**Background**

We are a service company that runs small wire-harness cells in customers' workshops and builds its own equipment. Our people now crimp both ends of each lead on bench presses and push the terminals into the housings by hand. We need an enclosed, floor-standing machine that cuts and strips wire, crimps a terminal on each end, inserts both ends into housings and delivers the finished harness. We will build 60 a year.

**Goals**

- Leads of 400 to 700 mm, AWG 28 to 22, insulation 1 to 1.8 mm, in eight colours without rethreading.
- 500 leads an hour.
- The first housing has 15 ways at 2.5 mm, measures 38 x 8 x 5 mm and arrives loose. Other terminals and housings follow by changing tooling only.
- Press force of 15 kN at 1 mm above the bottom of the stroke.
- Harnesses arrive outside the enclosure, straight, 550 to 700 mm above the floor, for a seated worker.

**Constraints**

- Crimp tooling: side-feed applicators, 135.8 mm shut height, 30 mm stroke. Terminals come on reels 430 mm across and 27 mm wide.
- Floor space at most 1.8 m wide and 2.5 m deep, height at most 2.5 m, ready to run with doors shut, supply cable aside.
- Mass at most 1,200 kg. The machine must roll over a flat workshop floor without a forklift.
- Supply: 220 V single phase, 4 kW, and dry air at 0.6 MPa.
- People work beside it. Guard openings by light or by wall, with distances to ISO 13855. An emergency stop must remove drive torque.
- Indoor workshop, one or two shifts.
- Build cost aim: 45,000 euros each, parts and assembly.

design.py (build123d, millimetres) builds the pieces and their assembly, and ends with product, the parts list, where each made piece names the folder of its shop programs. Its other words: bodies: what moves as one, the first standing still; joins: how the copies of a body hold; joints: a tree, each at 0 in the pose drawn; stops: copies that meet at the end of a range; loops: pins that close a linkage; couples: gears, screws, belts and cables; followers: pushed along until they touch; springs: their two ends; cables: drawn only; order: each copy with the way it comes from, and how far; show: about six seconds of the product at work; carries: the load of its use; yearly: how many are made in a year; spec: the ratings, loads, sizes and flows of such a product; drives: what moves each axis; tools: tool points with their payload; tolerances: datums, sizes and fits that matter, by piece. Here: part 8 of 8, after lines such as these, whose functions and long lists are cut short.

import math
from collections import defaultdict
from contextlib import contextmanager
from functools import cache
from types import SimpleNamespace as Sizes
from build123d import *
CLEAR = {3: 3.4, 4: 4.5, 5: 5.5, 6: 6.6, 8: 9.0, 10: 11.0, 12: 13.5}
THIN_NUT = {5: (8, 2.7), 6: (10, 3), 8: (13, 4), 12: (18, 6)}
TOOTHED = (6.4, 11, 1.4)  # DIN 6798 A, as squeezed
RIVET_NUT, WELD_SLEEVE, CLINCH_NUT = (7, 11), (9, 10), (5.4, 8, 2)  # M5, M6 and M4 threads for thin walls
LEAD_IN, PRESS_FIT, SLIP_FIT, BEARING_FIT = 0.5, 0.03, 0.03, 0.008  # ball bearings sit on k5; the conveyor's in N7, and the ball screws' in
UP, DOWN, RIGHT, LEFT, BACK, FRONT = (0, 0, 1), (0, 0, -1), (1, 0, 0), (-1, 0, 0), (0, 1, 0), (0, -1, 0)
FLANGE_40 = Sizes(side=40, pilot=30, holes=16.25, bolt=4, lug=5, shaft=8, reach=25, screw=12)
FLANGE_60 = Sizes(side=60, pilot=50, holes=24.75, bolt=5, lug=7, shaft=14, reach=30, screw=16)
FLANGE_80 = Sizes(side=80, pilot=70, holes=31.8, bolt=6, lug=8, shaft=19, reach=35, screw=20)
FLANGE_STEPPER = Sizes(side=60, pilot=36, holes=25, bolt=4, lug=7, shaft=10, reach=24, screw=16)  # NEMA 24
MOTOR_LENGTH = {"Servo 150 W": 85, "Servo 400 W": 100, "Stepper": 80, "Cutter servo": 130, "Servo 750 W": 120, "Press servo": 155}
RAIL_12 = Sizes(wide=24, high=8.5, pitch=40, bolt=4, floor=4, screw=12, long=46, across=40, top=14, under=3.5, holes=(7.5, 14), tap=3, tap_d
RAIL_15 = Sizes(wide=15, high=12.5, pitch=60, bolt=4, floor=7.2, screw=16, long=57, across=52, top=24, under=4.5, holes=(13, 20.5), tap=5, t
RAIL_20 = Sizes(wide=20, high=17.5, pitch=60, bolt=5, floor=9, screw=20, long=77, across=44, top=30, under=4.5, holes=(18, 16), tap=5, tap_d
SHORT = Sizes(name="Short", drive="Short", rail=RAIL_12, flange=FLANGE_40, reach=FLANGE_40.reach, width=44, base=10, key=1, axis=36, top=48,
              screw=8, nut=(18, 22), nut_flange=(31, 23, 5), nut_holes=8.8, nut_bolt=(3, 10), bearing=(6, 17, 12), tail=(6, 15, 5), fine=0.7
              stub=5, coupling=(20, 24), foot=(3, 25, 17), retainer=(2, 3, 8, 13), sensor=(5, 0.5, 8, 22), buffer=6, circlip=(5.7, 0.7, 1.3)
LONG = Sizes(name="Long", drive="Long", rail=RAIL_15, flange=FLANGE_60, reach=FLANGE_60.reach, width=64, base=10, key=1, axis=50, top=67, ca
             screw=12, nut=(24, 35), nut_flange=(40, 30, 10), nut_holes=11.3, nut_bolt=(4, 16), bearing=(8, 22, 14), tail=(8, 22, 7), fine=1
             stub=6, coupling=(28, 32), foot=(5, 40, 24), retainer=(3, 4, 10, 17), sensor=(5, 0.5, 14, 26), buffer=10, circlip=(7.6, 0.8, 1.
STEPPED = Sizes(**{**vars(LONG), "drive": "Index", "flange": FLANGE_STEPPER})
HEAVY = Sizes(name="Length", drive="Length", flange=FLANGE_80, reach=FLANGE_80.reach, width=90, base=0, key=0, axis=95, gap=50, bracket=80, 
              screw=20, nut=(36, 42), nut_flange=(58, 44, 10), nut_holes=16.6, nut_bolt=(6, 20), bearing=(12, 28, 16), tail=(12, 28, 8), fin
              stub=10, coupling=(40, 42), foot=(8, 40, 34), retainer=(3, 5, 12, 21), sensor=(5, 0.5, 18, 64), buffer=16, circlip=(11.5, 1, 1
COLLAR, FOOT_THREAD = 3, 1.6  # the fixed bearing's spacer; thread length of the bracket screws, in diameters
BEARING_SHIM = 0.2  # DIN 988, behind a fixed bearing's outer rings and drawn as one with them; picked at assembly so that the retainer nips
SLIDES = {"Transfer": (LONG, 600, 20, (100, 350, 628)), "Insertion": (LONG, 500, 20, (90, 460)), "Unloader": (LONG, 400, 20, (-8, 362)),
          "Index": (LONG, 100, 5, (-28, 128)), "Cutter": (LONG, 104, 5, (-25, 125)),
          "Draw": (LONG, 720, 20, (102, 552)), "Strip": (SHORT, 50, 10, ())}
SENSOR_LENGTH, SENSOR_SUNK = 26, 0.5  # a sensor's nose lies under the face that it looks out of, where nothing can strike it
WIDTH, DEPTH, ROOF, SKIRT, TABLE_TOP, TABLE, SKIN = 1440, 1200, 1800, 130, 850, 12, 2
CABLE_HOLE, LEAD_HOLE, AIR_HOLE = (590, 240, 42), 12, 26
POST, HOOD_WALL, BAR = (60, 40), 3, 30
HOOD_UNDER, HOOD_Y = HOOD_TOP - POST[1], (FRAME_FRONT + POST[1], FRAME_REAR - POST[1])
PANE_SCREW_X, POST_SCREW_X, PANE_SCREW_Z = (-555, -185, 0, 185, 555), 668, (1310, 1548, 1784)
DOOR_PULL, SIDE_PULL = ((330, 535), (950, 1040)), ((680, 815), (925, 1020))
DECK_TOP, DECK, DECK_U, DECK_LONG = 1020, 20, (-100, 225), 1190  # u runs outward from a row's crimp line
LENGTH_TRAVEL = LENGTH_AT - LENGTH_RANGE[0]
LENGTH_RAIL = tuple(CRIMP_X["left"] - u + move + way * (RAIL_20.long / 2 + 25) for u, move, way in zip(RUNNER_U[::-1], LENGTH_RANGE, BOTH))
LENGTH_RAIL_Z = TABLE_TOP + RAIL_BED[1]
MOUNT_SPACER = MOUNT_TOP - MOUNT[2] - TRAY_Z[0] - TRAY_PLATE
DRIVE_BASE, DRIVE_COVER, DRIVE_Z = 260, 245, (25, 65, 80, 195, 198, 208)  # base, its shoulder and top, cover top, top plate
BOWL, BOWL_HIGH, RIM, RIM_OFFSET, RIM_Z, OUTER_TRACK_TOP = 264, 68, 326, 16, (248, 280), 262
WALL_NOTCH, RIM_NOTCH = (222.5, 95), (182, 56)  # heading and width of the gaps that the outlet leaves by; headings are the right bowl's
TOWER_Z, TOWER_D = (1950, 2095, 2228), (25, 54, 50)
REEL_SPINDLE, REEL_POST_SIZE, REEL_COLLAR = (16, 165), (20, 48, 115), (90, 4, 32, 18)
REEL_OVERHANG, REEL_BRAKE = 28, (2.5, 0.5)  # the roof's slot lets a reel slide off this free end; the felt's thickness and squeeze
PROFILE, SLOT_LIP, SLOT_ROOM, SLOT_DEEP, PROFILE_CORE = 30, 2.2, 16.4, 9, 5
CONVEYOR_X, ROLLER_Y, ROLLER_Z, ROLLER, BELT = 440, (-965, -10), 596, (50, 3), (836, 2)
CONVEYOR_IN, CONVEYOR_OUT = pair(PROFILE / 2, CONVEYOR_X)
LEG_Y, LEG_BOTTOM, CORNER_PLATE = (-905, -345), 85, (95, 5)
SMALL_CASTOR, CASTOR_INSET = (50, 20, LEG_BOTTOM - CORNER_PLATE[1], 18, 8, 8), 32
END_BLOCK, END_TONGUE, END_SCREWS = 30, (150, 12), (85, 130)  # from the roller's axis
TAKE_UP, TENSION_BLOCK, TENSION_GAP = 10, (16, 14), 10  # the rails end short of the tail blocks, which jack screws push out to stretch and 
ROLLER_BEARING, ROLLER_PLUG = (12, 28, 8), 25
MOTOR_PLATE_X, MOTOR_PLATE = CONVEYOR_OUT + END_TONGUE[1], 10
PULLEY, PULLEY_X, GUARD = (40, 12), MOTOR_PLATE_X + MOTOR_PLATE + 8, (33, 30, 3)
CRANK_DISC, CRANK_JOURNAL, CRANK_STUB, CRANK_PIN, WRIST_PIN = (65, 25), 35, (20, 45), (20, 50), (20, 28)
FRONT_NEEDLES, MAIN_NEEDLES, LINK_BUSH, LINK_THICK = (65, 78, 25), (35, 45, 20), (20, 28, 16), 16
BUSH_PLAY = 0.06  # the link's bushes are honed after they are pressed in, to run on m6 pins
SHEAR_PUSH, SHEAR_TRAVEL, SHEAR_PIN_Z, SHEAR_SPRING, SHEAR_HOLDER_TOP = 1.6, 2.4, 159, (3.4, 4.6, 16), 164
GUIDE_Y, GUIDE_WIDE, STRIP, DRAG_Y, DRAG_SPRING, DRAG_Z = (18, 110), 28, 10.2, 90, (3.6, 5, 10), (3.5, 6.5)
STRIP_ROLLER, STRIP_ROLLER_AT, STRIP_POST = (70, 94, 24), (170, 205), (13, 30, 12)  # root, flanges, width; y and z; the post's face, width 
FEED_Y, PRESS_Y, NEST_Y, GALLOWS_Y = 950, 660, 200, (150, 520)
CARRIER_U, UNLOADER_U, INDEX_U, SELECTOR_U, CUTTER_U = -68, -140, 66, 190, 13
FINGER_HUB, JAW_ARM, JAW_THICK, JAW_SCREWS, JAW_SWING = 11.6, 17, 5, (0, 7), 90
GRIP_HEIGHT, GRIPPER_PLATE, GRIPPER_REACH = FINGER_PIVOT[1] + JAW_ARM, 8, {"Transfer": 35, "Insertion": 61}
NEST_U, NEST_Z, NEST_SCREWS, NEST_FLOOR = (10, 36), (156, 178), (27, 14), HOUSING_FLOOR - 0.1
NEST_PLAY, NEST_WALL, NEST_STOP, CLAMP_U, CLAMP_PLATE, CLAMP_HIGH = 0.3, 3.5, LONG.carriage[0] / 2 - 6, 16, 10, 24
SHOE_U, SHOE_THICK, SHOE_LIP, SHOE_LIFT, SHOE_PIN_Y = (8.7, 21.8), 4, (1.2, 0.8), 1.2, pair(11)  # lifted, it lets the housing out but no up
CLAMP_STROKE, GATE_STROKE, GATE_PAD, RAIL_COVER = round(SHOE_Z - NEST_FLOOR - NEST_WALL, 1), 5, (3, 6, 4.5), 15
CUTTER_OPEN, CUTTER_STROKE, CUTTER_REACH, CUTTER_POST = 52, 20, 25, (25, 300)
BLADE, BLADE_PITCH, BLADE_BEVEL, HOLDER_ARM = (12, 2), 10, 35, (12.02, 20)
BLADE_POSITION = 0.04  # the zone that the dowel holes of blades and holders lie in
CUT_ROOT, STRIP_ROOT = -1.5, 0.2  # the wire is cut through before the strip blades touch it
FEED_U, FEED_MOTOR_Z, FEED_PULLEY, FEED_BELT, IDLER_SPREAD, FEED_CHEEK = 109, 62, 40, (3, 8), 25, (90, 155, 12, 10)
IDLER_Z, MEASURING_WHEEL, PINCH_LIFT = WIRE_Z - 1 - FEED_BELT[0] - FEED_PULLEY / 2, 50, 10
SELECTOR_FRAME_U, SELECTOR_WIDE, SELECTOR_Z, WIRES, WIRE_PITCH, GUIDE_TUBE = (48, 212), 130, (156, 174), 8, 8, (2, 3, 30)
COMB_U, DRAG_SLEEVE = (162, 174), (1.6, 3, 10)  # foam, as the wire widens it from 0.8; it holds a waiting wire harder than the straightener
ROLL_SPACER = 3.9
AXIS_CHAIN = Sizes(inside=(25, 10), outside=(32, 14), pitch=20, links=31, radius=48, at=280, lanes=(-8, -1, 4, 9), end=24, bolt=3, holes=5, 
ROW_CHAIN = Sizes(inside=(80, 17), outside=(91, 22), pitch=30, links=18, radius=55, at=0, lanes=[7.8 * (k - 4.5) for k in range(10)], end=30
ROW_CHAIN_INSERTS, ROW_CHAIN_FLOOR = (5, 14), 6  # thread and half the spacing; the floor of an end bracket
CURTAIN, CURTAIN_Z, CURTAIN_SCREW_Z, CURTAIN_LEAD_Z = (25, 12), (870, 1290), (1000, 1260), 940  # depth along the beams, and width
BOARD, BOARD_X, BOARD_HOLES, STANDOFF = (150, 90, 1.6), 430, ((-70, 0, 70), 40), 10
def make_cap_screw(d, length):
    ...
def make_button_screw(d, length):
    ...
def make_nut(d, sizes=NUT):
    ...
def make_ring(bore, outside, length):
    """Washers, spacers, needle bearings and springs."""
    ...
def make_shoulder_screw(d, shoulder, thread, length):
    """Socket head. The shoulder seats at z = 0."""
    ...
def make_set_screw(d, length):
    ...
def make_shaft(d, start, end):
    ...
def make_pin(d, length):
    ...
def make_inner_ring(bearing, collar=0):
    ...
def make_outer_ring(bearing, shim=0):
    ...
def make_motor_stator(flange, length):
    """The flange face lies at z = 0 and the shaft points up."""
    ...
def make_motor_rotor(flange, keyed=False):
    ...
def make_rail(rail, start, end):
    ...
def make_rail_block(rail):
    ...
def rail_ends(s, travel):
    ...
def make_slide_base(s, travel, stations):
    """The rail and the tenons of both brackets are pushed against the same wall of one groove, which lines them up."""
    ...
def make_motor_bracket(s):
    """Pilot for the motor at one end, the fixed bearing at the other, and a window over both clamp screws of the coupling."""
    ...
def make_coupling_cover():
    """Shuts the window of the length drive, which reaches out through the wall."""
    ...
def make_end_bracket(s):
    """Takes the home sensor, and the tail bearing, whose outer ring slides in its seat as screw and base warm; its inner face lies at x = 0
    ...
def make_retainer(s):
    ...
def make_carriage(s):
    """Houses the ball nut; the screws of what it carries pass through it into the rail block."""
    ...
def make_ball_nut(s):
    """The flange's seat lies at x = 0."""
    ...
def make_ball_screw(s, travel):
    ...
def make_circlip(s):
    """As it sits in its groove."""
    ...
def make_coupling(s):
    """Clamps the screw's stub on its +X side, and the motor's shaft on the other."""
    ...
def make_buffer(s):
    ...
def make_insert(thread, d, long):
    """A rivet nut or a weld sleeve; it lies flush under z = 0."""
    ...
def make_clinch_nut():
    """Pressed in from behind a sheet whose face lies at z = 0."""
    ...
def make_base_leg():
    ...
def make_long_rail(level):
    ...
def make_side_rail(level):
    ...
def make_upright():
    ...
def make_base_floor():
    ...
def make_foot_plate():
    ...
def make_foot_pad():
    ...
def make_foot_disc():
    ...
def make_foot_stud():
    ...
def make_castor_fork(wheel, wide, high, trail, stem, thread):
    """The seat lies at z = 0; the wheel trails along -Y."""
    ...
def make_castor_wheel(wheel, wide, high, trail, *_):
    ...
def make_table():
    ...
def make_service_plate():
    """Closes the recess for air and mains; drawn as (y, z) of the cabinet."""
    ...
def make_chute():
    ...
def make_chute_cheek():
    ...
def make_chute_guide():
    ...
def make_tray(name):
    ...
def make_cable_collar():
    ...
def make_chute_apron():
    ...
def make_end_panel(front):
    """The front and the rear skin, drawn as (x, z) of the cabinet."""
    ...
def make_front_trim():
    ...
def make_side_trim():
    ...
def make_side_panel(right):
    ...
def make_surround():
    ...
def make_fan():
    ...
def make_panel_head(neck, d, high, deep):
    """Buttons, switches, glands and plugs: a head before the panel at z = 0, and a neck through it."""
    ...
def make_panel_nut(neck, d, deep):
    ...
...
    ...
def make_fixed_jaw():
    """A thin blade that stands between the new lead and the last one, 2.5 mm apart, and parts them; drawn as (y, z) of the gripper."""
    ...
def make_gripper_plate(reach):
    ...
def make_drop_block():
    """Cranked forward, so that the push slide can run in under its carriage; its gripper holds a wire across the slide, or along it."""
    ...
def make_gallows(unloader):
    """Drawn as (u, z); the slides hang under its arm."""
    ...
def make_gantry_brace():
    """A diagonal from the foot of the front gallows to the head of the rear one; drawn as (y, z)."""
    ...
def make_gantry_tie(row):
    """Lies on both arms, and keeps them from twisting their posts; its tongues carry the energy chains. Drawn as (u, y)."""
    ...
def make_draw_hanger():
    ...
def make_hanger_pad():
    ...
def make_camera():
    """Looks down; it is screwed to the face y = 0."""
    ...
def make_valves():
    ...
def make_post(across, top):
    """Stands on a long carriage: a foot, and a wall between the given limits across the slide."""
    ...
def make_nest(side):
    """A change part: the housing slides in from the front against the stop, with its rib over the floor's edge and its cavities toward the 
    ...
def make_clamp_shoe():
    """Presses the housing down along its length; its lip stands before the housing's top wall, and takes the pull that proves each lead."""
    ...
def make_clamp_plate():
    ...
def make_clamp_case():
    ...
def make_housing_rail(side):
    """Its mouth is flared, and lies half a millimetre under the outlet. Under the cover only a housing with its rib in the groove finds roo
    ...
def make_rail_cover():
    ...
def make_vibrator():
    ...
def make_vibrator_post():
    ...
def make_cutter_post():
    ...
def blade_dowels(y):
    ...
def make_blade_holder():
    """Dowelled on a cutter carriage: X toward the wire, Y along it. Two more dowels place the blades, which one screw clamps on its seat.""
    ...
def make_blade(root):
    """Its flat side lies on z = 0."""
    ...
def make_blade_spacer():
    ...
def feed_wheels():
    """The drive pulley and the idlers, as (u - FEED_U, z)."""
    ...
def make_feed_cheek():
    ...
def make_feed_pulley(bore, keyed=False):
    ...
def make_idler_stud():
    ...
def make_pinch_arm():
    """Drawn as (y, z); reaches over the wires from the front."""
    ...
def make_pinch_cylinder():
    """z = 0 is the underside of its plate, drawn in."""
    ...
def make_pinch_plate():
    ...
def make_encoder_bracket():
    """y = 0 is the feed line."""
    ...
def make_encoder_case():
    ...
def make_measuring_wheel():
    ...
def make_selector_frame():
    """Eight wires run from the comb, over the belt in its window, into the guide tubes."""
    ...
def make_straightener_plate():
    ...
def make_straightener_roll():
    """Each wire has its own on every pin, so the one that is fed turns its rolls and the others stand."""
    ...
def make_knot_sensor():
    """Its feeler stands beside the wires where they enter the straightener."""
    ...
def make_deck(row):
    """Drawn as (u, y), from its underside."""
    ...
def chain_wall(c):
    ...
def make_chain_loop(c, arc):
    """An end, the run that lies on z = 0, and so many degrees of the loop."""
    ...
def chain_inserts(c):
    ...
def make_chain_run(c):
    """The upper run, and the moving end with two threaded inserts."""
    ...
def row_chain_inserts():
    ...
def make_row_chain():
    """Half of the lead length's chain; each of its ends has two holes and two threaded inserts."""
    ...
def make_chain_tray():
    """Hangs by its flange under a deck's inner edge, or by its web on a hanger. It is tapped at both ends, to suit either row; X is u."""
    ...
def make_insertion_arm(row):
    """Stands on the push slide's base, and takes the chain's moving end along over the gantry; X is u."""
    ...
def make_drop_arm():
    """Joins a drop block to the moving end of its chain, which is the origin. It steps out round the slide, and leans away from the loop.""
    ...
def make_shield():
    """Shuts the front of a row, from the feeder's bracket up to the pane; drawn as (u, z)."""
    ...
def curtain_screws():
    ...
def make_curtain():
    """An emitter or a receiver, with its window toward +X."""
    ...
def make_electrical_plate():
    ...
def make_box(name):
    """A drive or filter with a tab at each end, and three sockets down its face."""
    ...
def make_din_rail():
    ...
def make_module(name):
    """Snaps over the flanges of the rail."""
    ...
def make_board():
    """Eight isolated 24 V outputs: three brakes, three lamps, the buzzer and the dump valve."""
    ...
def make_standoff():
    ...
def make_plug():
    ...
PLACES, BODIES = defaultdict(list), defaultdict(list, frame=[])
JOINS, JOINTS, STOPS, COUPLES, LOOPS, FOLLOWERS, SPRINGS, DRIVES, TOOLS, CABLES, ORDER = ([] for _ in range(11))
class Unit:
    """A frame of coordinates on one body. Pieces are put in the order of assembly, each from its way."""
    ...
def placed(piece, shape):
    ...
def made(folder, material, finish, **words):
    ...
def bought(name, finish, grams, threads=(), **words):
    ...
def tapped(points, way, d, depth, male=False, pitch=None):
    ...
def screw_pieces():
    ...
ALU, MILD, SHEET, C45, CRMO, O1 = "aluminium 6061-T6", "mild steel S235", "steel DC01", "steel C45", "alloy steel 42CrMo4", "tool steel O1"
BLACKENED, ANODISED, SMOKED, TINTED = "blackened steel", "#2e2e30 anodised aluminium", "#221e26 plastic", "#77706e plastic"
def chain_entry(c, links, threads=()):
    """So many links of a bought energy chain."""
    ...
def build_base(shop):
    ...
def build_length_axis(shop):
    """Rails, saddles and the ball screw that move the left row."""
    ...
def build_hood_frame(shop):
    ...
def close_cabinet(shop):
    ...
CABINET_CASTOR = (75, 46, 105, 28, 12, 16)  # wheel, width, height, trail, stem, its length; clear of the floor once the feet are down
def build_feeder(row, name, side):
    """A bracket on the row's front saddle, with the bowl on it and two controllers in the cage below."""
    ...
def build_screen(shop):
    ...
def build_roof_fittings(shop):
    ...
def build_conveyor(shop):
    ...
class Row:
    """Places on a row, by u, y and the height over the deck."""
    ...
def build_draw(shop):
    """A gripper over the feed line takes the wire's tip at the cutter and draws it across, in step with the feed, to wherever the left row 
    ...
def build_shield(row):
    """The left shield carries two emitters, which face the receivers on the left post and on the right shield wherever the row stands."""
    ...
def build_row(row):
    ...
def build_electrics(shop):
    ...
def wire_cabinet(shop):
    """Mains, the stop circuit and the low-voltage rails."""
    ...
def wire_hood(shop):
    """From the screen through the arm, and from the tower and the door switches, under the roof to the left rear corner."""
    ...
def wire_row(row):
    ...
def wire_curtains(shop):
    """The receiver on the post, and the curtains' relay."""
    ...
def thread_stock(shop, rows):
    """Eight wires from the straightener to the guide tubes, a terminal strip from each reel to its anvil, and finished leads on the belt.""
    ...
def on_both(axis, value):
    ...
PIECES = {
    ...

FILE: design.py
    "Earth terminal": bought("earth terminal block 6 mm2 for DIN rail", "#6aa832 plastic", 60, material="PA6"),
    "Breaker": bought("circuit breaker 2 pole C32 with 30 mA trip, for DIN rail", "white plastic", 220, material="PA6"),
    "Branch breaker": bought("circuit breaker 1P+N C10, for DIN rail", "white plastic", 120, material="PA6"),
    "Contactor": bought("contactor 32 A, 24 V coil, for DIN rail", "#d9d9d4 plastic", 370, material="PA6"),
    "Safety relay": bought("two-channel safety relay 24 V with instant and delayed contacts, for DIN rail", "yellow plastic", 190, material="PA6"),
    "Supply 24 V": bought("power supply 220 V to 24 V 10 A, for DIN rail", "aluminium", 1000),
    "Supply 48 V": bought("power supply 220 V to 48 V 5 A, for DIN rail", "aluminium", 1000),
    "Motion controller": bought("EtherCAT motion controller 24 V 12 W, 32 axes, for DIN rail", "#3a3d42 plastic", 450, material="PA6"),
    "Output board": made("output_board", "FR4", "green"),
    "Standoff": bought("hexagon standoff M3 x 10", "brass", 2, tapped([(0, 0, STANDOFF)], DOWN, 3, 7) + tapped([(0, 0, 0)], DOWN, 3, 6, True)),
    "Earth stud": bought("weld stud M6 x 16", "steel", 3.5, tapped([(0, 0, 0)], UP, 6, 16, True), material=MILD),
    "Toothed washer": bought("toothed lock washer DIN 6798 A 6.4", "zinc steel", 0.4),
    "Mains plug": bought("mains plug IEC 60309 2P+E 230 V 32 A", "#1f5fbf plastic", 230),
    "Length chain half": chain_entry(ROW_CHAIN, ROW_CHAIN.links / 2 + 1.5, tapped(row_chain_inserts(), UP, ROW_CHAIN_INSERTS[0], ROW_CHAIN_FLOOR)),
    "Axis chain loop": chain_entry(AXIS_CHAIN, AXIS_CHAIN.links - 3),
    "Axis chain run": chain_entry(AXIS_CHAIN, 6, tapped(chain_inserts(AXIS_CHAIN), DOWN, AXIS_CHAIN.bolt, AXIS_CHAIN.pad + chain_wall(AXIS_CHAIN))),
    "Long gantry tie": made("long_gantry_tie", ALU, ANODISED),
    "Chain tray": made("chain_tray", MILD, "zinc steel"),
    "Insertion arm": made("insertion_arm", MILD, "zinc steel"),
    "Long insertion arm": made("long_insertion_arm", MILD, "zinc steel"),
    "Drop chain arm": made("drop_chain_arm", MILD, "zinc steel"),
    "Shield": made("shield", "acrylic", "clear"),
    "Light curtain": bought("safety light curtain, emitter or receiver of a pair, type 4, 14 mm, 420 high, 0 to 2 m, 8 ms, 24 V 3 W", ANODISED, 160,
                            tapped(curtain_screws(), BACK, 5, CURTAIN[1])),
}

if __name__ == "__main__":
    shop = Unit()
    build_base(shop)
    build_electrics(shop)
    left = build_length_axis(shop)
    rows = Row(shop, "right"), Row(left, "left")
    for row in rows[::-1]:
        build_row(row)
    build_hood_frame(shop)
    build_draw(shop)
    build_roof_fittings(shop)
    close_cabinet(shop)
    for row in rows:
        build_shield(row)
    build_feeder(left, "left", -1)
    build_feeder(shop, "right", 1)
    build_screen(shop)
    build_conveyor(shop)
    wire_cabinet(shop)
    wire_hood(shop)
    for row in rows:
        wire_row(row)
    wire_curtains(shop)
    thread_stock(shop, rows)
    assembly = Compound(children=[
        *placed("Set screw M5x8", make_set_screw(5, 8)),  # Set screw M5x8
        *placed("Nut M6", make_nut(6)),  # Nut M6
        *placed("Nut M16", make_nut(16)),  # Nut M16
        *placed("Servo 150 W stator", make_motor_stator(FLANGE_40, MOTOR_LENGTH["Servo 150 W"])),  # Servo 150 W stator
        *placed("Servo 150 W rotor", make_motor_rotor(FLANGE_40)),  # Servo 150 W rotor
        *placed("Servo 400 W stator", make_motor_stator(FLANGE_60, MOTOR_LENGTH["Servo 400 W"])),  # Servo 400 W stator
        *placed("Servo 400 W rotor", make_motor_rotor(FLANGE_60)),  # Servo 400 W rotor
        *placed("Stepper stator", make_motor_stator(FLANGE_STEPPER, MOTOR_LENGTH["Stepper"])),  # Stepper stator
        *placed("Stepper rotor", make_motor_rotor(FLANGE_STEPPER)),  # Stepper rotor
        *placed("Cutter servo stator", make_motor_stator(FLANGE_60, MOTOR_LENGTH["Cutter servo"])),  # Cutter servo stator
        *placed("Cutter servo rotor", make_motor_rotor(FLANGE_60)),  # Cutter servo rotor
        *placed("Servo 750 W stator", make_motor_stator(FLANGE_80, MOTOR_LENGTH["Servo 750 W"])),  # Servo 750 W stator
        *placed("Servo 750 W rotor", make_motor_rotor(FLANGE_80, keyed=True)),  # Servo 750 W rotor
        *placed("Press servo stator", make_motor_stator(FLANGE_80, MOTOR_LENGTH["Press servo"])),  # Press servo stator
        *placed("Press servo rotor", make_motor_rotor(FLANGE_80)),  # Press servo rotor
        *placed("Short motor bracket", make_motor_bracket(SHORT)),  # Short motor bracket
        *placed("Short end bracket", make_end_bracket(SHORT)),  # Short end bracket
        *placed("Short retainer", make_retainer(SHORT)),  # Short retainer
        *placed("Short carriage", make_carriage(SHORT)),  # Short carriage
        *placed("Short rail block", make_rail_block(RAIL_12)),  # Short rail block
        *placed("Short fixed bearing outer ring", make_outer_ring(SHORT.bearing, BEARING_SHIM)),  # Short fixed bearing outer ring
        *placed("Short fixed bearing inner ring", make_inner_ring(SHORT.bearing, COLLAR)),  # Short fixed bearing inner ring
        *placed("Short tail bearing outer ring", make_outer_ring(SHORT.tail)),  # Short tail bearing outer ring
        *placed("Short tail bearing inner ring", make_inner_ring(SHORT.tail)),  # Short tail bearing inner ring
        *placed("Short circlip", make_circlip(SHORT)),  # Short circlip
        *placed("Short lock nut", make_nut(SHORT.bearing[0], THIN_NUT)),  # Short lock nut
        *placed("Short coupling", make_coupling(SHORT)),  # Short coupling
        *placed("Short buffer", make_buffer(SHORT)),  # Short buffer
        *placed("Long motor bracket", make_motor_bracket(LONG)),  # Long motor bracket
        *placed("Long end bracket", make_end_bracket(LONG)),  # Long end bracket
        *placed("Long retainer", make_retainer(LONG)),  # Long retainer
        *placed("Long carriage", make_carriage(LONG)),  # Long carriage
        *placed("Long rail block", make_rail_block(RAIL_15)),  # Long rail block
        *placed("Long fixed bearing outer ring", make_outer_ring(LONG.bearing, BEARING_SHIM)),  # Long fixed bearing outer ring
        *placed("Long fixed bearing inner ring", make_inner_ring(LONG.bearing, COLLAR)),  # Long fixed bearing inner ring
        *placed("Long tail bearing outer ring", make_outer_ring(LONG.tail)),  # Long tail bearing outer ring
        *placed("Long tail bearing inner ring", make_inner_ring(LONG.tail)),  # Long tail bearing inner ring
        *placed("Long circlip", make_circlip(LONG)),  # Long circlip
        *placed("Long lock nut", make_nut(LONG.bearing[0], THIN_NUT)),  # Long lock nut
        *placed("Long coupling", make_coupling(LONG)),  # Long coupling
        *placed("Long buffer", make_buffer(LONG)),  # Long buffer
        *placed("Length motor bracket", make_motor_bracket(HEAVY)),  # Length motor bracket
        *placed("Length end bracket", make_end_bracket(HEAVY)),  # Length end bracket
        *placed("Length retainer", make_retainer(HEAVY)),  # Length retainer
        *placed("Length fixed bearing outer ring", make_outer_ring(HEAVY.bearing, BEARING_SHIM)),  # Length fixed bearing outer ring
        *placed("Length fixed bearing inner ring", make_inner_ring(HEAVY.bearing, COLLAR)),  # Length fixed bearing inner ring
        *placed("Length circlip", make_circlip(HEAVY)),  # Length circlip
        *placed("Length lock nut", make_nut(HEAVY.bearing[0], THIN_NUT)),  # Length lock nut
        *placed("Length coupling", make_coupling(HEAVY)),  # Length coupling
        *placed("Length buffer", make_buffer(HEAVY)),  # Length buffer
        *placed("Coupling cover", make_coupling_cover()),  # Coupling cover
        *placed("Home sensor M5", make_shaft(5, 0, SENSOR_LENGTH)),  # Home sensor M5
        *placed("Crank sensor", make_shaft(5, 0, SENSOR_LENGTH)),  # Crank sensor
        *placed("Sensor nut M5", make_nut(5, THIN_NUT)),  # Sensor nut M5
        *placed("Transfer base", make_slide_base(*SLIDES["Transfer"][:2], SLIDES["Transfer"][3])),  # Transfer base
        *placed("Transfer rail", make_rail(RAIL_15, *rail_ends(*SLIDES["Transfer"][:2]))),  # Transfer rail
        *placed("Transfer ball screw", make_ball_screw(*SLIDES["Transfer"][:2])),  # Transfer ball screw
        *placed("Transfer ball nut", make_ball_nut(LONG)),  # Transfer ball nut
        *placed("Insertion base", make_slide_base(*SLIDES["Insertion"][:2], SLIDES["Insertion"][3])),  # Insertion base
        *placed("Insertion rail", make_rail(RAIL_15, *rail_ends(*SLIDES["Insertion"][:2]))),  # Insertion rail
        *placed("Insertion ball screw", make_ball_screw(*SLIDES["Insertion"][:2])),  # Insertion ball screw
        *placed("Unloader base", make_slide_base(*SLIDES["Unloader"][:2], SLIDES["Unloader"][3])),  # Unloader base
        *placed("Unloader rail", make_rail(RAIL_15, *rail_ends(*SLIDES["Unloader"][:2]))),  # Unloader rail
        *placed("Unloader ball screw", make_ball_screw(*SLIDES["Unloader"][:2])),  # Unloader ball screw
        *placed("Draw base", make_slide_base(*SLIDES["Draw"][:2], SLIDES["Draw"][3])),  # Draw base
        *placed("Draw rail", make_rail(RAIL_15, *rail_ends(*SLIDES["Draw"][:2]))),  # Draw rail
        *placed("Draw ball screw", make_ball_screw(*SLIDES["Draw"][:2])),  # Draw ball screw
        *placed("Index base", make_slide_base(*SLIDES["Index"][:2], SLIDES["Index"][3])),  # Index base
        *placed("Index rail", make_rail(RAIL_15, *rail_ends(*SLIDES["Index"][:2]))),  # Index rail
        *placed("Index ball screw", make_ball_screw(*SLIDES["Index"][:2])),  # Index ball screw
        *placed("Index ball nut", make_ball_nut(LONG)),  # Index ball nut
        *placed("Index motor bracket", make_motor_bracket(STEPPED)),  # Index motor bracket
        *placed("Index coupling", make_coupling(STEPPED)),  # Index coupling
        *placed("Strip base", make_slide_base(*SLIDES["Strip"][:2], SLIDES["Strip"][3])),  # Strip base
        *placed("Strip rail", make_rail(RAIL_12, *rail_ends(*SLIDES["Strip"][:2]))),  # Strip rail
        *placed("Strip ball screw", make_ball_screw(*SLIDES["Strip"][:2])),  # Strip ball screw
        *placed("Strip ball nut", make_ball_nut(SHORT)),  # Strip ball nut
        *placed("Cutter base", make_slide_base(*SLIDES["Cutter"][:2], SLIDES["Cutter"][3])),  # Cutter base
        *placed("Cutter ball screw", make_ball_screw(*SLIDES["Cutter"][:2])),  # Cutter ball screw
        *placed("Cutter ball nut", make_ball_nut(LONG)),  # Cutter ball nut
        *placed("Base leg", make_base_leg()),  # Base leg
        *placed("Low long rail", make_long_rail(0)),  # Low long rail
        *placed("High long rail", make_long_rail(1)),  # High long rail
        *placed("Low side rail", make_side_rail(0)),  # Low side rail
        *placed("High side rail", make_side_rail(1)),  # High side rail
        *placed("Upright", make_upright()),  # Upright
        *placed("Base floor", make_base_floor()),  # Base floor
        *placed("Service plate", make_service_plate()),  # Service plate
        *placed("Table", make_table()),  # Table
        *placed("Foot plate", make_foot_plate()),  # Foot plate
        *placed("Chute", make_chute()),  # Chute
        *placed("Chute cheek", make_chute_cheek()),  # Chute cheek
        *placed("Chute apron", make_chute_apron()),  # Chute apron
        *placed("Chute guide", make_chute_guide()),  # Chute guide
        *placed("Carrier tray", make_tray("Carrier tray")),  # Carrier tray
        *placed("Slug tray", make_tray("Slug tray")),  # Slug tray
        *placed("Cable collar", make_cable_collar()),  # Cable collar
        *placed("Foot pad", make_foot_pad()),  # Foot pad
        *placed("Foot disc", make_foot_disc()),  # Foot disc
        *placed("Foot stud", make_foot_stud()),  # Foot stud
        *placed("Cabinet castor fork", make_castor_fork(*CABINET_CASTOR)),  # Cabinet castor fork
        *placed("Cabinet castor wheel", make_castor_wheel(*CABINET_CASTOR)),  # Cabinet castor wheel
        *placed("Front panel", make_end_panel(True)),  # Front panel
        *placed("Rear panel", make_end_panel(False)),  # Rear panel
        *placed("Right panel", make_side_panel(True)),  # Right panel
        *placed("Left panel", make_side_panel(False)),  # Left panel
        *placed("Front trim", make_front_trim()),  # Front trim
        *placed("Side trim", make_side_trim()),  # Side trim
        *placed("Surround", make_surround()),  # Surround
        *placed("Fan", make_fan()),  # Fan
        *placed("Isolator head", make_panel_head(22, 36, 20, 50)),  # Isolator head
        *placed("Isolator nut", make_panel_nut(22, 50, 48)),  # Isolator nut
        *placed("Mains gland head", make_gland(20, 12)),  # Mains gland head
        *placed("Mains gland nut", make_panel_nut(20, 27, 6)),  # Mains gland nut
        *placed("Grommet", make_grommet(CABLE_HOLE[2], 0)),  # Grommet
        *placed("Small grommet", make_grommet(LEAD_HOLE, 7.5)),  # Small grommet
        *placed("Air grommet", make_grommet(AIR_HOLE, 21)),  # Air grommet
        *placed("Air regulator", make_regulator()),  # Air regulator
        *placed("Hood post", make_hood_post()),  # Hood post
        *placed("Roof side rail", make_roof_side_rail()),  # Roof side rail
        *placed("Roof cross rail", make_cross_bar(POST[1], PANE_SCREW_Z[2] - HOOD_UNDER - POST[1] / 2)),  # Roof cross rail
        *placed("Pane rail", make_cross_bar(BAR, 0)),  # Pane rail
        *placed("Mullion", make_mullion()),  # Mullion
        *placed("Left sill", make_sill("Left sill")),  # Left sill
        *placed("Right sill", make_sill("Right sill")),  # Right sill
        *placed("Sill stub", make_sill("Sill stub")),  # Sill stub
        *placed("Mid post", make_mid_post()),  # Mid post
        *placed("Transom", make_transom()),  # Transom
        *placed("Roof beam", make_roof_beam()),  # Roof beam
        *placed("Roof", make_roof()),  # Roof
        *placed("Rivet nut", make_insert(5, RIVET_NUT[0] + PRESS_FIT, RIVET_NUT[1])),  # Rivet nut

        *placed("Weld sleeve", make_insert(6, *WELD_SLEEVE)),  # Weld sleeve
        *placed("Clinch nut", make_clinch_nut()),  # Clinch nut
        *placed("Roof doubler", make_roof_doubler()),  # Roof doubler
        *placed("Entry panel", make_entry_panel()),  # Entry panel
        *placed("Front pane", make_front_pane()),  # Front pane
        *placed("Rear wall", make_rear_wall()),  # Rear wall
        *placed("Rear pane", make_rear_pane()),  # Rear pane
        *placed("Front door", make_door("tall", -1)),  # Front door
        *placed("Mirrored door", make_door("tall", 1)),  # Mirrored door
        *placed("Short door", make_door("short", 1)),  # Short door
        *placed("Door pane", make_door_pane("tall")),  # Door pane
        *placed("Pull pane", make_door_pane("tall", True)),  # Pull pane
        *placed("Short pane", make_door_pane("short")),  # Short pane
        *placed("Door pull", make_pull(DOOR_PULL, 3)),  # Door pull
        *placed("Side pull", make_pull(SIDE_PULL, SKIN)),  # Side pull
        *placed("Handle", make_handle()),  # Handle
        *placed("Door switch", make_door_switch()),  # Door switch
        *placed("Door actuator", make_door_actuator()),  # Door actuator
        *placed("Door washer", make_ring(8.4, 16, 2)),  # Door washer
        *placed("Door pivot", make_shoulder_screw(8, 6, 6, 9)),  # Door pivot
        *placed("Length rail", make_rail(RAIL_20, *LENGTH_RAIL)),  # Length rail
        *placed("Length rail block", make_rail_block(RAIL_20)),  # Length rail block
        *placed("Length ball screw", make_ball_screw(HEAVY, LENGTH_TRAVEL)),  # Length ball screw
        *placed("Length ball nut", make_ball_nut(HEAVY)),  # Length ball nut
        *placed("Length nut block", make_nut_block()),  # Length nut block
        *placed("Nut shim", make_nut_shim()),  # Nut shim
        *placed("Length stop", make_length_stop()),  # Length stop
        *placed("Rail bed", make_rail_bed()),  # Rail bed
        *placed("Moving saddle", make_saddle(DECK_TOP - DECK - LENGTH_RAIL_Z - RAIL_20.top, True)),  # Moving saddle
        *placed("Fixed saddle", make_saddle(DECK_TOP - DECK - TABLE_TOP, False)),  # Fixed saddle
        *placed("Tray cheek", make_tray_cheek()),  # Tray cheek
        *placed("Tray back", make_tray_back()),  # Tray back
        *placed("Tray floor", make_tray_floor()),  # Tray floor
        *placed("Cage post", make_cage_post()),  # Cage post
        *placed("Cage back", make_cage_back()),  # Cage back
        *placed("Cage shelf", make_cage_shelf()),  # Cage shelf
        *placed("Feeder controller case", make_controller()),  # Feeder controller case
        *placed("Feeder controller face", make_controller_face()),  # Feeder controller face
        *placed("Mount plate", make_mount_plate()),  # Mount plate
        *placed("Mount spacer", make_ring(CLEAR[8], 18, MOUNT_SPACER)),  # Mount spacer
        *placed("Drive foot", make_drive_foot()),  # Drive foot
        *placed("Drive base", make_drive_base()),  # Drive base
        *placed("Cover post", make_cover_post()),  # Cover post
        *placed("Drive cover", make_drive_cover()),  # Drive cover
        *placed("Spring lug", make_spring_lug()),  # Spring lug
        *placed("Leaf spring", make_leaf_spring()),  # Leaf spring
        *placed("Feeder magnet", make_magnet()),  # Feeder magnet
        *placed("Armature", make_armature()),  # Armature
        *placed("Top plate", make_disc(DRIVE_COVER - 2 * SKIN - 1, DRIVE_Z[5] - DRIVE_Z[4], 8)),  # Top plate
        *placed("Bowl floor", make_disc(BOWL, SKIN, CLEAR[8])),  # Bowl floor
        *placed("Bowl wall", make_hoop(BOWL - 2 * SKIN, BOWL_HIGH, WALL_NOTCH[1], OUTER_TRACK_TOP - DRIVE_Z[5] - SKIN)),  # Bowl wall
        *placed("Bowl track", make_track()),  # Bowl track
        *placed("Right ramp", make_ramp(1)),  # Right ramp
        *placed("Left ramp", make_ramp(-1)),  # Left ramp
        *placed("Right outlet", make_outlet(1)),  # Right outlet
        *placed("Left outlet", make_outlet(-1)),  # Left outlet
        *placed("Wiper", make_wiper()),  # Wiper
        *placed("Air jet", make_air_jet()),  # Air jet
        *placed("Outer track", make_outer_track()),  # Outer track
        *placed("Bowl rim", make_hoop(RIM + 0.2, RIM_Z[1] - RIM_Z[0], RIM_NOTCH[1], OUTER_TRACK_TOP - RIM_Z[0])),  # Bowl rim
        *placed("Bowl washer", make_disc(50, 4, CLEAR[8])),  # Bowl washer
        *placed("Screen case", make_screen_case()),  # Screen case
        *placed("Screen front", make_screen_front()),  # Screen front
        *placed("Panel PC case", make_pc_case()),  # Panel PC case
        *placed("Panel PC glass", make_pc_glass(False)),  # Panel PC glass
        *placed("Panel PC display", make_pc_glass(True)),  # Panel PC display
        *placed("Push button head", make_panel_head(19, 23, 4, 32)),  # Push button head
        *placed("Push button nut", make_panel_nut(19, 24, 4)),  # Push button nut
        *placed("Stop button head", make_stop_button()),  # Stop button head
        *placed("USB socket", make_usb_socket()),  # USB socket
        *placed("Neck plate", make_neck_plate()),  # Neck plate
        *placed("Shelf strap", make_strap()),  # Shelf strap
        *placed("Shelf", make_shelf()),  # Shelf
        *placed("Keyboard", make_keyboard()),  # Keyboard
        *placed("Mouse", make_mouse()),  # Mouse
        *placed("Arm base", make_arm_base()),  # Arm base
        *placed("Arm boom", make_arm_boom()),  # Arm boom
        *placed("Arm neck", make_arm_neck()),  # Arm neck
        *placed("Tower pole", make_tower_pole()),  # Tower pole
        *placed("Tower body", make_tower_body()),  # Tower body
        *placed("Terminal reel", make_reel()),  # Terminal reel
        *placed("Reel post", make_reel_post()),  # Reel post
        *placed("Reel spindle", make_pin(*REEL_SPINDLE)),  # Reel spindle
        *placed("Reel collar", make_reel_collar()),  # Reel collar
        *placed("Reel brake", make_ring(17, 80, REEL_BRAKE[0])),  # Reel brake
        *placed("Thumb screw", make_thumb_screw()),  # Thumb screw
        *placed("Conveyor leg", make_profile(ROLLER_Z - PROFILE - LEG_BOTTOM, tap=True)),  # Conveyor leg
        *placed("Conveyor cross rail", make_profile(2 * CONVEYOR_IN)),  # Conveyor cross rail
        *placed("Conveyor low rail", make_profile(LEG_Y[1] - LEG_Y[0] - PROFILE)),  # Conveyor low rail
        *placed("Conveyor side rail", make_profile(ROLLER_Y[1] - ROLLER_Y[0] - 2 * END_BLOCK - TAKE_UP, 2)),  # Conveyor side rail
        *placed("Slot nut", make_slot_nut()),  # Slot nut
        *placed("Gusset", make_gusset()),  # Gusset
        *placed("Corner plate", make_corner_plate()),  # Corner plate
        *placed("Conveyor castor fork", make_castor_fork(*SMALL_CASTOR)),  # Conveyor castor fork
        *placed("Conveyor castor wheel", make_castor_wheel(*SMALL_CASTOR)),  # Conveyor castor wheel
        *placed("Conveyor castor brake", make_castor_brake()),  # Conveyor castor brake
        *placed("End block", make_end_block()),  # End block
        *placed("Tension block", make_tension_block()),  # Tension block
        *placed("Bearing 6001 outer ring", make_outer_ring(ROLLER_BEARING)),  # Bearing 6001 outer ring
        *placed("Bearing 6001 inner ring", make_inner_ring(ROLLER_BEARING)),  # Bearing 6001 inner ring
        *placed("Roller tube", make_roller_tube()),  # Roller tube
        *placed("Roller plug", make_roller_plug(False)),  # Roller plug
        *placed("Drive plug", make_roller_plug(True)),  # Drive plug
        *placed("Belt bed", make_belt_bed()),  # Belt bed
        *placed("Conveyor belt", make_belt([(y, 0) for y in ROLLER_Y], ROLLER[0], BELT[1], BELT[0])),  # Conveyor belt
        *placed("Motor plate", make_motor_plate()),  # Motor plate
        *placed("Gearmotor case", make_gearmotor_case()),  # Gearmotor case
        *placed("Gearmotor shaft", make_shaft(12, -29.95, PULLEY_X + PULLEY[1] + 2 - MOTOR_PLATE_X)),  # Gearmotor shaft
        *placed("Conveyor pulley", make_pulley(12)),  # Conveyor pulley
        *placed("Drive belt", make_belt([(0, 0), (drive_span(), 0)], PULLEY[0], 2.5, 10)),  # Drive belt
        *placed("Belt guard", make_belt_guard()),  # Belt guard
        *placed("Speed controller", make_speed_box()),  # Speed controller
        *placed("Press frame", make_press_frame()),  # Press frame
        *placed("Crank", make_crank()),  # Crank
        *placed("Crank pin", make_pin(*CRANK_PIN)),  # Crank pin
        *placed("Wrist pin", make_pin(*WRIST_PIN)),  # Wrist pin
        *placed("Crank key", make_key()),  # Crank key
        *placed("Front needle bearing", make_ring(FRONT_NEEDLES[0] + 0.04, *FRONT_NEEDLES[1:])),  # Front needle bearing
        *placed("Main needle bearing", make_ring(MAIN_NEEDLES[0] + 0.04, *MAIN_NEEDLES[1:])),  # Main needle bearing
        *placed("Link bush", make_ring(LINK_BUSH[0] + BUSH_PLAY, *LINK_BUSH[1:])),  # Link bush
        *placed("Link", make_link()),  # Link
        *placed("Ram", make_ram()),  # Ram
        *placed("Press cover", make_press_cover()),  # Press cover
        *placed("Grease nipple", make_grease_nipple()),  # Grease nipple
        *placed("Reducer case", make_reducer_case()),  # Reducer case
        *placed("Reducer output", make_reducer_output()),  # Reducer output
        *placed("Reducer input", make_reducer_input()),  # Reducer input
        *placed("Dowel 8x24", make_pin(8, 24)),  # Dowel 8x24
        *placed("Applicator body", make_tool_body()),  # Applicator body
        *placed("Gib", make_gib()),  # Gib
        *placed("Tool slide", make_tool_slide()),  # Tool slide
        *placed("Conductor crimper", make_crimper("Conductor")),  # Conductor crimper
        *placed("Insulation crimper", make_crimper("Insulation")),  # Insulation crimper
        *placed("Cut-off blade", make_cut_off_blade()),  # Cut-off blade
        *placed("Anvil", make_anvil()),  # Anvil
        *placed("Conductor dial", make_dial("Conductor")),  # Conductor dial
        *placed("Insulation dial", make_dial("Insulation")),  # Insulation dial
        *placed("Floating shear", make_shear()),  # Floating shear
        *placed("Shear holder", make_shear_holder()),  # Shear holder
        *placed("Shear spring", make_ring(*SHEAR_SPRING)),  # Shear spring
        *placed("Stripper", make_stripper()),  # Stripper
        *placed("Dowel 3x10", make_pin(3, 10)),  # Dowel 3x10
        *placed("Dowel 3x16", make_pin(3, 16)),  # Dowel 3x16
        *placed("Strip guide", make_strip_guide()),  # Strip guide
        *placed("Drag plate", make_drag_plate()),  # Drag plate
        *placed("Drag spring", make_ring(*DRAG_SPRING)),  # Drag spring
        *placed("Feed cam", make_feed_cam()),  # Feed cam
        *placed("Feed lever", make_feed_lever()),  # Feed lever
        *placed("Feed finger", make_feed_finger()),  # Feed finger
        *placed("Cam pin", make_cam_pin()),  # Cam pin
        *placed("Lever pivot", make_shoulder_screw(6, 4.2, 4, 8)),  # Lever pivot
        *placed("Finger pivot", make_shoulder_screw(4, 3.2, 3, 4)),  # Finger pivot
        *placed("Strip post", make_strip_post()),  # Strip post
        *placed("Strip roller", make_strip_roller()),  # Strip roller
        *placed("Roller pivot", make_shoulder_screw(8, STRIP_POST[0] + STRIP_ROLLER[2] / 2 + 0.5, 6, 10)),  # Roller pivot
        *placed("Scrap tube", make_scrap_tube()),  # Scrap tube
        *placed("Scrap flange", make_scrap_flange()),  # Scrap flange
        *placed("Left deck", make_deck("left")),  # Left deck
        *placed("Right deck", make_deck("right")),  # Right deck
        *placed("Gripper case", make_gripper_case()),  # Gripper case
        *placed("Gripper finger", make_gripper_finger()),  # Gripper finger
        *placed("Tongue jaw", make_jaw("Tongue")),  # Tongue jaw
        *placed("V jaw", make_jaw("V")),  # V jaw
        *placed("Insertion jaw", make_jaw("Insertion")),  # Insertion jaw
        *placed("Fixed jaw", make_fixed_jaw()),  # Fixed jaw
        *placed("Transfer gripper plate", make_gripper_plate(GRIPPER_REACH["Transfer"])),  # Transfer gripper plate
        *placed("Insertion gripper plate", make_gripper_plate(GRIPPER_REACH["Insertion"])),  # Insertion gripper plate
        *placed("Drop block", make_drop_block()),  # Drop block
        *placed("Draw hanger", make_draw_hanger()),  # Draw hanger
        *placed("Hanger pad", make_hanger_pad()),  # Hanger pad
        *placed("Gantry brace", make_gantry_brace()),  # Gantry brace
        *placed("Gantry tie", make_gantry_tie("left")),  # Gantry tie
        *placed("Long gantry tie", make_gantry_tie("right")),  # Long gantry tie
        *placed("Gallows", make_gallows(False)),  # Gallows
        *placed("Long gallows", make_gallows(True)),  # Long gallows
        *placed("Camera", make_camera()),  # Camera
        *placed("Valve island", make_valves()),  # Valve island
        *placed("Nest post", make_post(tuple(u - INDEX_U for u in NEST_U), NEST_Z[0])),  # Nest post
        *placed("Selector post", make_post((-8, 8), SELECTOR_Z[0])),  # Selector post
        *placed("Right nest", make_nest(1)),  # Right nest
        *placed("Left nest", make_nest(-1)),  # Left nest
        *placed("Clamp plate", make_clamp_plate()),  # Clamp plate
        *placed("Clamp cylinder case", make_clamp_case()),  # Clamp cylinder case
        *placed("Clamp cylinder rod", make_shaft(3, -4.2, CLAMP_HIGH - 6.1)),  # Clamp cylinder rod
        *placed("Gate pad", make_ring(*GATE_PAD)),  # Gate pad
        *placed("Clamp shoe", make_clamp_shoe()),  # Clamp shoe
        *placed("Housing rail", make_housing_rail(1)),  # Housing rail
        *placed("Left housing rail", make_housing_rail(-1)),  # Left housing rail
        *placed("Rail cover", make_rail_cover()),  # Rail cover
        *placed("Rail vibrator", make_vibrator()),  # Rail vibrator
        *placed("Vibrator post", make_vibrator_post()),  # Vibrator post
        *placed("Cutter post", make_cutter_post()),  # Cutter post
        *placed("Blade holder", make_blade_holder()),  # Blade holder
        *placed("Cut blade", make_blade(CUT_ROOT)),  # Cut blade
        *placed("Strip blade", make_blade(STRIP_ROOT)),  # Strip blade
        *placed("Blade spacer", make_blade_spacer()),  # Blade spacer
        *placed("Dowel 3x30", make_pin(3, 30)),  # Dowel 3x30
        *placed("Feed cheek", make_feed_cheek()),  # Feed cheek
        *placed("Feed pulley", make_feed_pulley(FLANGE_80.shaft, keyed=True)),  # Feed pulley
        *placed("Feed idler stud", make_idler_stud()),  # Feed idler stud
        *placed("Feed idler wheel", make_feed_pulley(10.1)),  # Feed idler wheel
        *placed("Feed belt", make_belt(feed_wheels(), FEED_PULLEY, *FEED_BELT)),  # Feed belt
        *placed("Pinch arm", make_pinch_arm()),  # Pinch arm
        *placed("Pinch cylinder case", make_pinch_cylinder()),  # Pinch cylinder case
        *placed("Pinch cylinder plate", make_pinch_plate()),  # Pinch cylinder plate
        *placed("Encoder bracket", make_encoder_bracket()),  # Encoder bracket
        *placed("Length encoder case", make_encoder_case()),  # Length encoder case
        *placed("Length encoder shaft", make_shaft(5.98, -19.95, 25)),  # Length encoder shaft
        *placed("Measuring wheel", make_measuring_wheel()),  # Measuring wheel
        *placed("Selector frame", make_selector_frame()),  # Selector frame
        *placed("Guide tube", make_ring(*GUIDE_TUBE)),  # Guide tube
        *placed("Drag sleeve", make_ring(*DRAG_SLEEVE)),  # Drag sleeve
        *placed("Straightener plate", make_straightener_plate()),  # Straightener plate
        *placed("Straightener roll", make_straightener_roll()),  # Straightener roll
        *placed("Roll spacer", make_ring(6.2, 12, ROLL_SPACER)),  # Roll spacer
        *placed("Roll pin", make_pin(6, 70)),  # Roll pin
        *placed("Knot sensor", make_knot_sensor()),  # Knot sensor
        *placed("Electrical plate", make_electrical_plate()),  # Electrical plate
        *placed("Drive 400 W", make_box("Drive 400 W")),  # Drive 400 W
        *placed("Drive 750 W", make_box("Drive 750 W")),  # Drive 750 W
        *placed("Stepper drive", make_box("Stepper drive")),  # Stepper drive
        *placed("Mains filter", make_box("Mains filter")),  # Mains filter
        *placed("DIN rail", make_din_rail()),  # DIN rail
        *placed("Earth terminal", make_module("Earth terminal")),  # Earth terminal
        *placed("Breaker", make_module("Breaker")),  # Breaker
        *placed("Branch breaker", make_module("Branch breaker")),  # Branch breaker
        *placed("Contactor", make_module("Contactor")),  # Contactor
        *placed("Safety relay", make_module("Safety relay")),  # Safety relay
        *placed("Supply 24 V", make_module("Supply 24 V")),  # Supply 24 V
        *placed("Supply 48 V", make_module("Supply 48 V")),  # Supply 48 V
        *placed("Motion controller", make_module("Motion controller")),  # Motion controller
        *placed("Output board", make_board()),  # Output board
        *placed("Standoff", make_standoff()),  # Standoff
        *placed("Earth stud", make_shaft(6, 0, 16)),  # Earth stud
        *placed("Toothed washer", make_ring(*TOOTHED)),  # Toothed washer
        *placed("Mains plug", make_plug()),  # Mains plug
        *placed("Length chain half", make_row_chain()),  # Length chain half
        *placed("Axis chain loop", make_chain_loop(AXIS_CHAIN, 180)),  # Axis chain loop
        *placed("Axis chain run", make_chain_run(AXIS_CHAIN)),  # Axis chain run
        *placed("Chain tray", make_chain_tray()),  # Chain tray
        *placed("Insertion arm", make_insertion_arm("left")),  # Insertion arm
        *placed("Long insertion arm", make_insertion_arm("right")),  # Long insertion arm
        *placed("Drop chain arm", make_drop_arm()),  # Drop chain arm
        *placed("Shield", make_shield()),  # Shield
        *placed("Light curtain", make_curtain()),  # Light curtain
        *placed("Button screw M3x8", make_button_screw(3, 8)),  # Button screw M3x8
        *placed("Button screw M4x6", make_button_screw(4, 6)),  # Button screw M4x6
        *placed("Button screw M4x10", make_button_screw(4, 10)),  # Button screw M4x10
        *placed("Button screw M5x12", make_button_screw(5, 12)),  # Button screw M5x12
        *placed("Button screw M5x16", make_button_screw(5, 16)),  # Button screw M5x16
        *placed("Cap screw M3x10", make_cap_screw(3, 10)),  # Cap screw M3x10
        *placed("Cap screw M3x25", make_cap_screw(3, 25)),  # Cap screw M3x25
        *placed("Cap screw M3x35", make_cap_screw(3, 35)),  # Cap screw M3x35
        *placed("Cap screw M4x12", make_cap_screw(4, 12)),  # Cap screw M4x12
        *placed("Cap screw M4x16", make_cap_screw(4, 16)),  # Cap screw M4x16
        *placed("Cap screw M4x30", make_cap_screw(4, 30)),  # Cap screw M4x30
        *placed("Cap screw M5x16", make_cap_screw(5, 16)),  # Cap screw M5x16
        *placed("Cap screw M5x20", make_cap_screw(5, 20)),  # Cap screw M5x20
        *placed("Cap screw M5x30", make_cap_screw(5, 30)),  # Cap screw M5x30
        *placed("Cap screw M5x40", make_cap_screw(5, 40)),  # Cap screw M5x40
        *placed("Cap screw M5x45", make_cap_screw(5, 45)),  # Cap screw M5x45
        *placed("Cap screw M5x50", make_cap_screw(5, 50)),  # Cap screw M5x50
        *placed("Cap screw M6x20", make_cap_screw(6, 20)),  # Cap screw M6x20
        *placed("Cap screw M6x35", make_cap_screw(6, 35)),  # Cap screw M6x35
        *placed("Cap screw M8x12", make_cap_screw(8, 12)),  # Cap screw M8x12
        *placed("Cap screw M8x16", make_cap_screw(8, 16)),  # Cap screw M8x16
        *placed("Cap screw M8x20", make_cap_screw(8, 20)),  # Cap screw M8x20
        *placed("Cap screw M8x40", make_cap_screw(8, 40)),  # Cap screw M8x40
        *placed("Cap screw M10x35", make_cap_screw(10, 35)),  # Cap screw M10x35
    ])

product = {
    "name": "Double-end wire crimping and housing insertion machine",
    "yearly": 60,
    "pieces": {**PIECES, **screw_pieces()},
    "bodies": BODIES, "joins": JOINS, "joints": JOINTS, "stops": STOPS, "couples": COUPLES, "loops": LOOPS, "followers": FOLLOWERS, "springs": SPRINGS,
    #   The applicators, bowls and nests are tooled for one terminal and one housing, and are changed for another
    "drives": DRIVES, "tools": TOOLS, "order": ORDER,
    # Supply: 220 V single phase, 4 kW (30 A at the rectifiers' power factor), through the isolator, a C32 breaker and the filter. The earth core
    #   goes to the frame's stud; from there leads go to the plate, the right panel and the hood, and each bowl drive has one from its controller.
    #   Air 0.6 MPa through the regulator and its dump valve.
    # Rails: 220 V 32 A behind two contactors, to four C10 breakers, each with a lead of its own to the four servo drives of one of DRIVE_GROUPS;
    #   and through a fifth to the 48 V supply, four feeder controllers and the conveyor's speed controller. 48 V 5 A to the two stepper
    #   drives (3 A each at most, and 1.2 A each from the rail). A sixth before the contactors feeds the drives' control supplies, so that
    #   they keep their count through a stop, and 24 V 10 A to controller, safety relays, board, valve islands, PC and fan.
    # Servos: one hybrid cable each (power, earth, encoder, brake; 1 mm2, 17 A peak) from its drive; 750 W drives for length, feed and presses,
    #   400 W drives for the rest. The press drives' torque is the crimp force signal. The length limit sensor goes to its drive.
    # Output board: the three brakes (0.35 A each, through the brake relay and their drives' plugs), the tower's lamps and buzzer, the dump valve.
    # Valve islands: one a row, on a bus cable from the controller; each works its grippers, housing clamp, gate and air jet (and the pinch and the
    #   draw gripper), starts its feeders, and reads the row's home, crank and nest sensors (and the knot sensor). Cameras, length encoder, length
    #   home sensor, start and stop go to the controller.
    # Stop circuit: the stop button, the four door switches and the light curtains open the safety relay, which takes the drives' torque off, drops both contactors
    #   and the dump valve, and opens the brake relay, whatever the controller does. The third push button resets it. The lead length, which moves
    #   the left feeder outside the hood, is set between jobs: its drive has torque only while the start button is held, through the jog relay.
    # Light curtains: the emitters take 24 V from the left valve island. The two receivers are cascaded on the curtain relay, which feeds them. Its
    #   instant contacts have the controller stop every drive at peak torque; 50 ms later its delayed ones open the safety relay.
    # Energy chains: every lead in one is a high-flex PUR cable or PU tube rated for its radius, lies in a lane of its own, and is tied to both ends.
    "cables": CABLES,

    "show": [{"move": move, "seconds": seconds} for seconds, move in (
        (0.2, {"wire selector": WIRE_PITCH / 2, "pinch": PINCH_LIFT - 1.5, **on_both("index", 50)}),
        (0.2, {"cutter": CUTTER_STROKE - 0.3, "wire feed": -20, **on_both("housing clamp", SHOE_LIFT), **on_both("housing gate", GATE_STROKE)}),  # the leading end is stripped
        (0.2, {"cutter": 0, **on_both("index", 0)}),
        (0.1, {"wire feed": 127}),
        (0.1, {"wire draw jaw": JAW_SWING}),
        (0.9, {"wire feed": 1927, "wire draw": -625, **on_both("strip", 30)}),  # 125 mm a turn
        (0.2, {"cutter": CUTTER_STROKE + CUT_ROOT + 0.1, **on_both("transfer jaw", JAW_SWING)}),
        (0.1, {"pinch": 0, "wire draw jaw": 0, **on_both("strip", 23)}),
        (0.1, {"cutter": CUTTER_STROKE - 0.3}),
        (0.2, on_both("strip", -20)),  # the trailing end is stripped, and both ends stand clear of the applicators
        (0.4, {"cutter": 0, **on_both("transfer", FEED_Y - PRESS_Y)}),
        (0.2, on_both("strip", 19)),
        (0.3, {"wire draw": -400, **on_both("press", 180)}),
        (0.3, {"wire draw": -200, **on_both("press", 0), **on_both("strip", -17)}),
        (0.3, {"wire draw": 0, **on_both("transfer", 500)}),
        (0.1, on_both("insertion jaw", JAW_SWING)),
        (0.1, on_both("transfer jaw", 0)),
        (0.4, {**on_both("insertion", 250), **on_both("transfer", 200)}),
        (0.5, on_both("push", 49)),
        (0.1, on_both("insertion jaw", 0)),
        (0.5, {**on_both("insertion", 0), **on_both("push", 0)}),
        (0.2, {"unloader": -142}),
        (0.1, {"unloader jaw": JAW_SWING, **on_both("housing clamp", 0)}),
        (0.5, {"unloader": -192, **on_both("index", 50)}),  # the lead draws both housings out of their nests
        (1.0, {"unloader jaw": 0, "conveyor": 300, "lead length": 240, **on_both("housing gate", 0)}))],
    "tolerances": {
        # Reamed through both pieces: the anvil once it is centred under the crimpers, a press once it is lined up on its deck
        "together": [["Anvil", "Applicator body"], ["Press frame", "Left deck"], ["Press frame", "Right deck"]],
        # Blades wear, and any new one fits its holder's dowels
        "Blade holder": {"features": [{"at": list(p), "d": 3 - PRESS_FIT, "position": BLADE_POSITION} for p in blade_dowels(sum(HOLDER_ARM) / 2)]},
        **{blade: {"features": [{"at": [x, 0, BLADE[1] / 2], "d": 3 + SLIP_FIT, "position": BLADE_POSITION} for x, _, _ in blade_dowels(0)]} for blade in ("Cut blade", "Strip blade")}},
    "carries": [{"on": ["Belt bed-1"], "newtons": 200}, {"on": ["Shelf-1"], "newtons": 50}],
    "spec": {"grams": 950000,
             "size": [None, None, TOWER_Z[2]], "volts": 220, "watts": 4000},
}
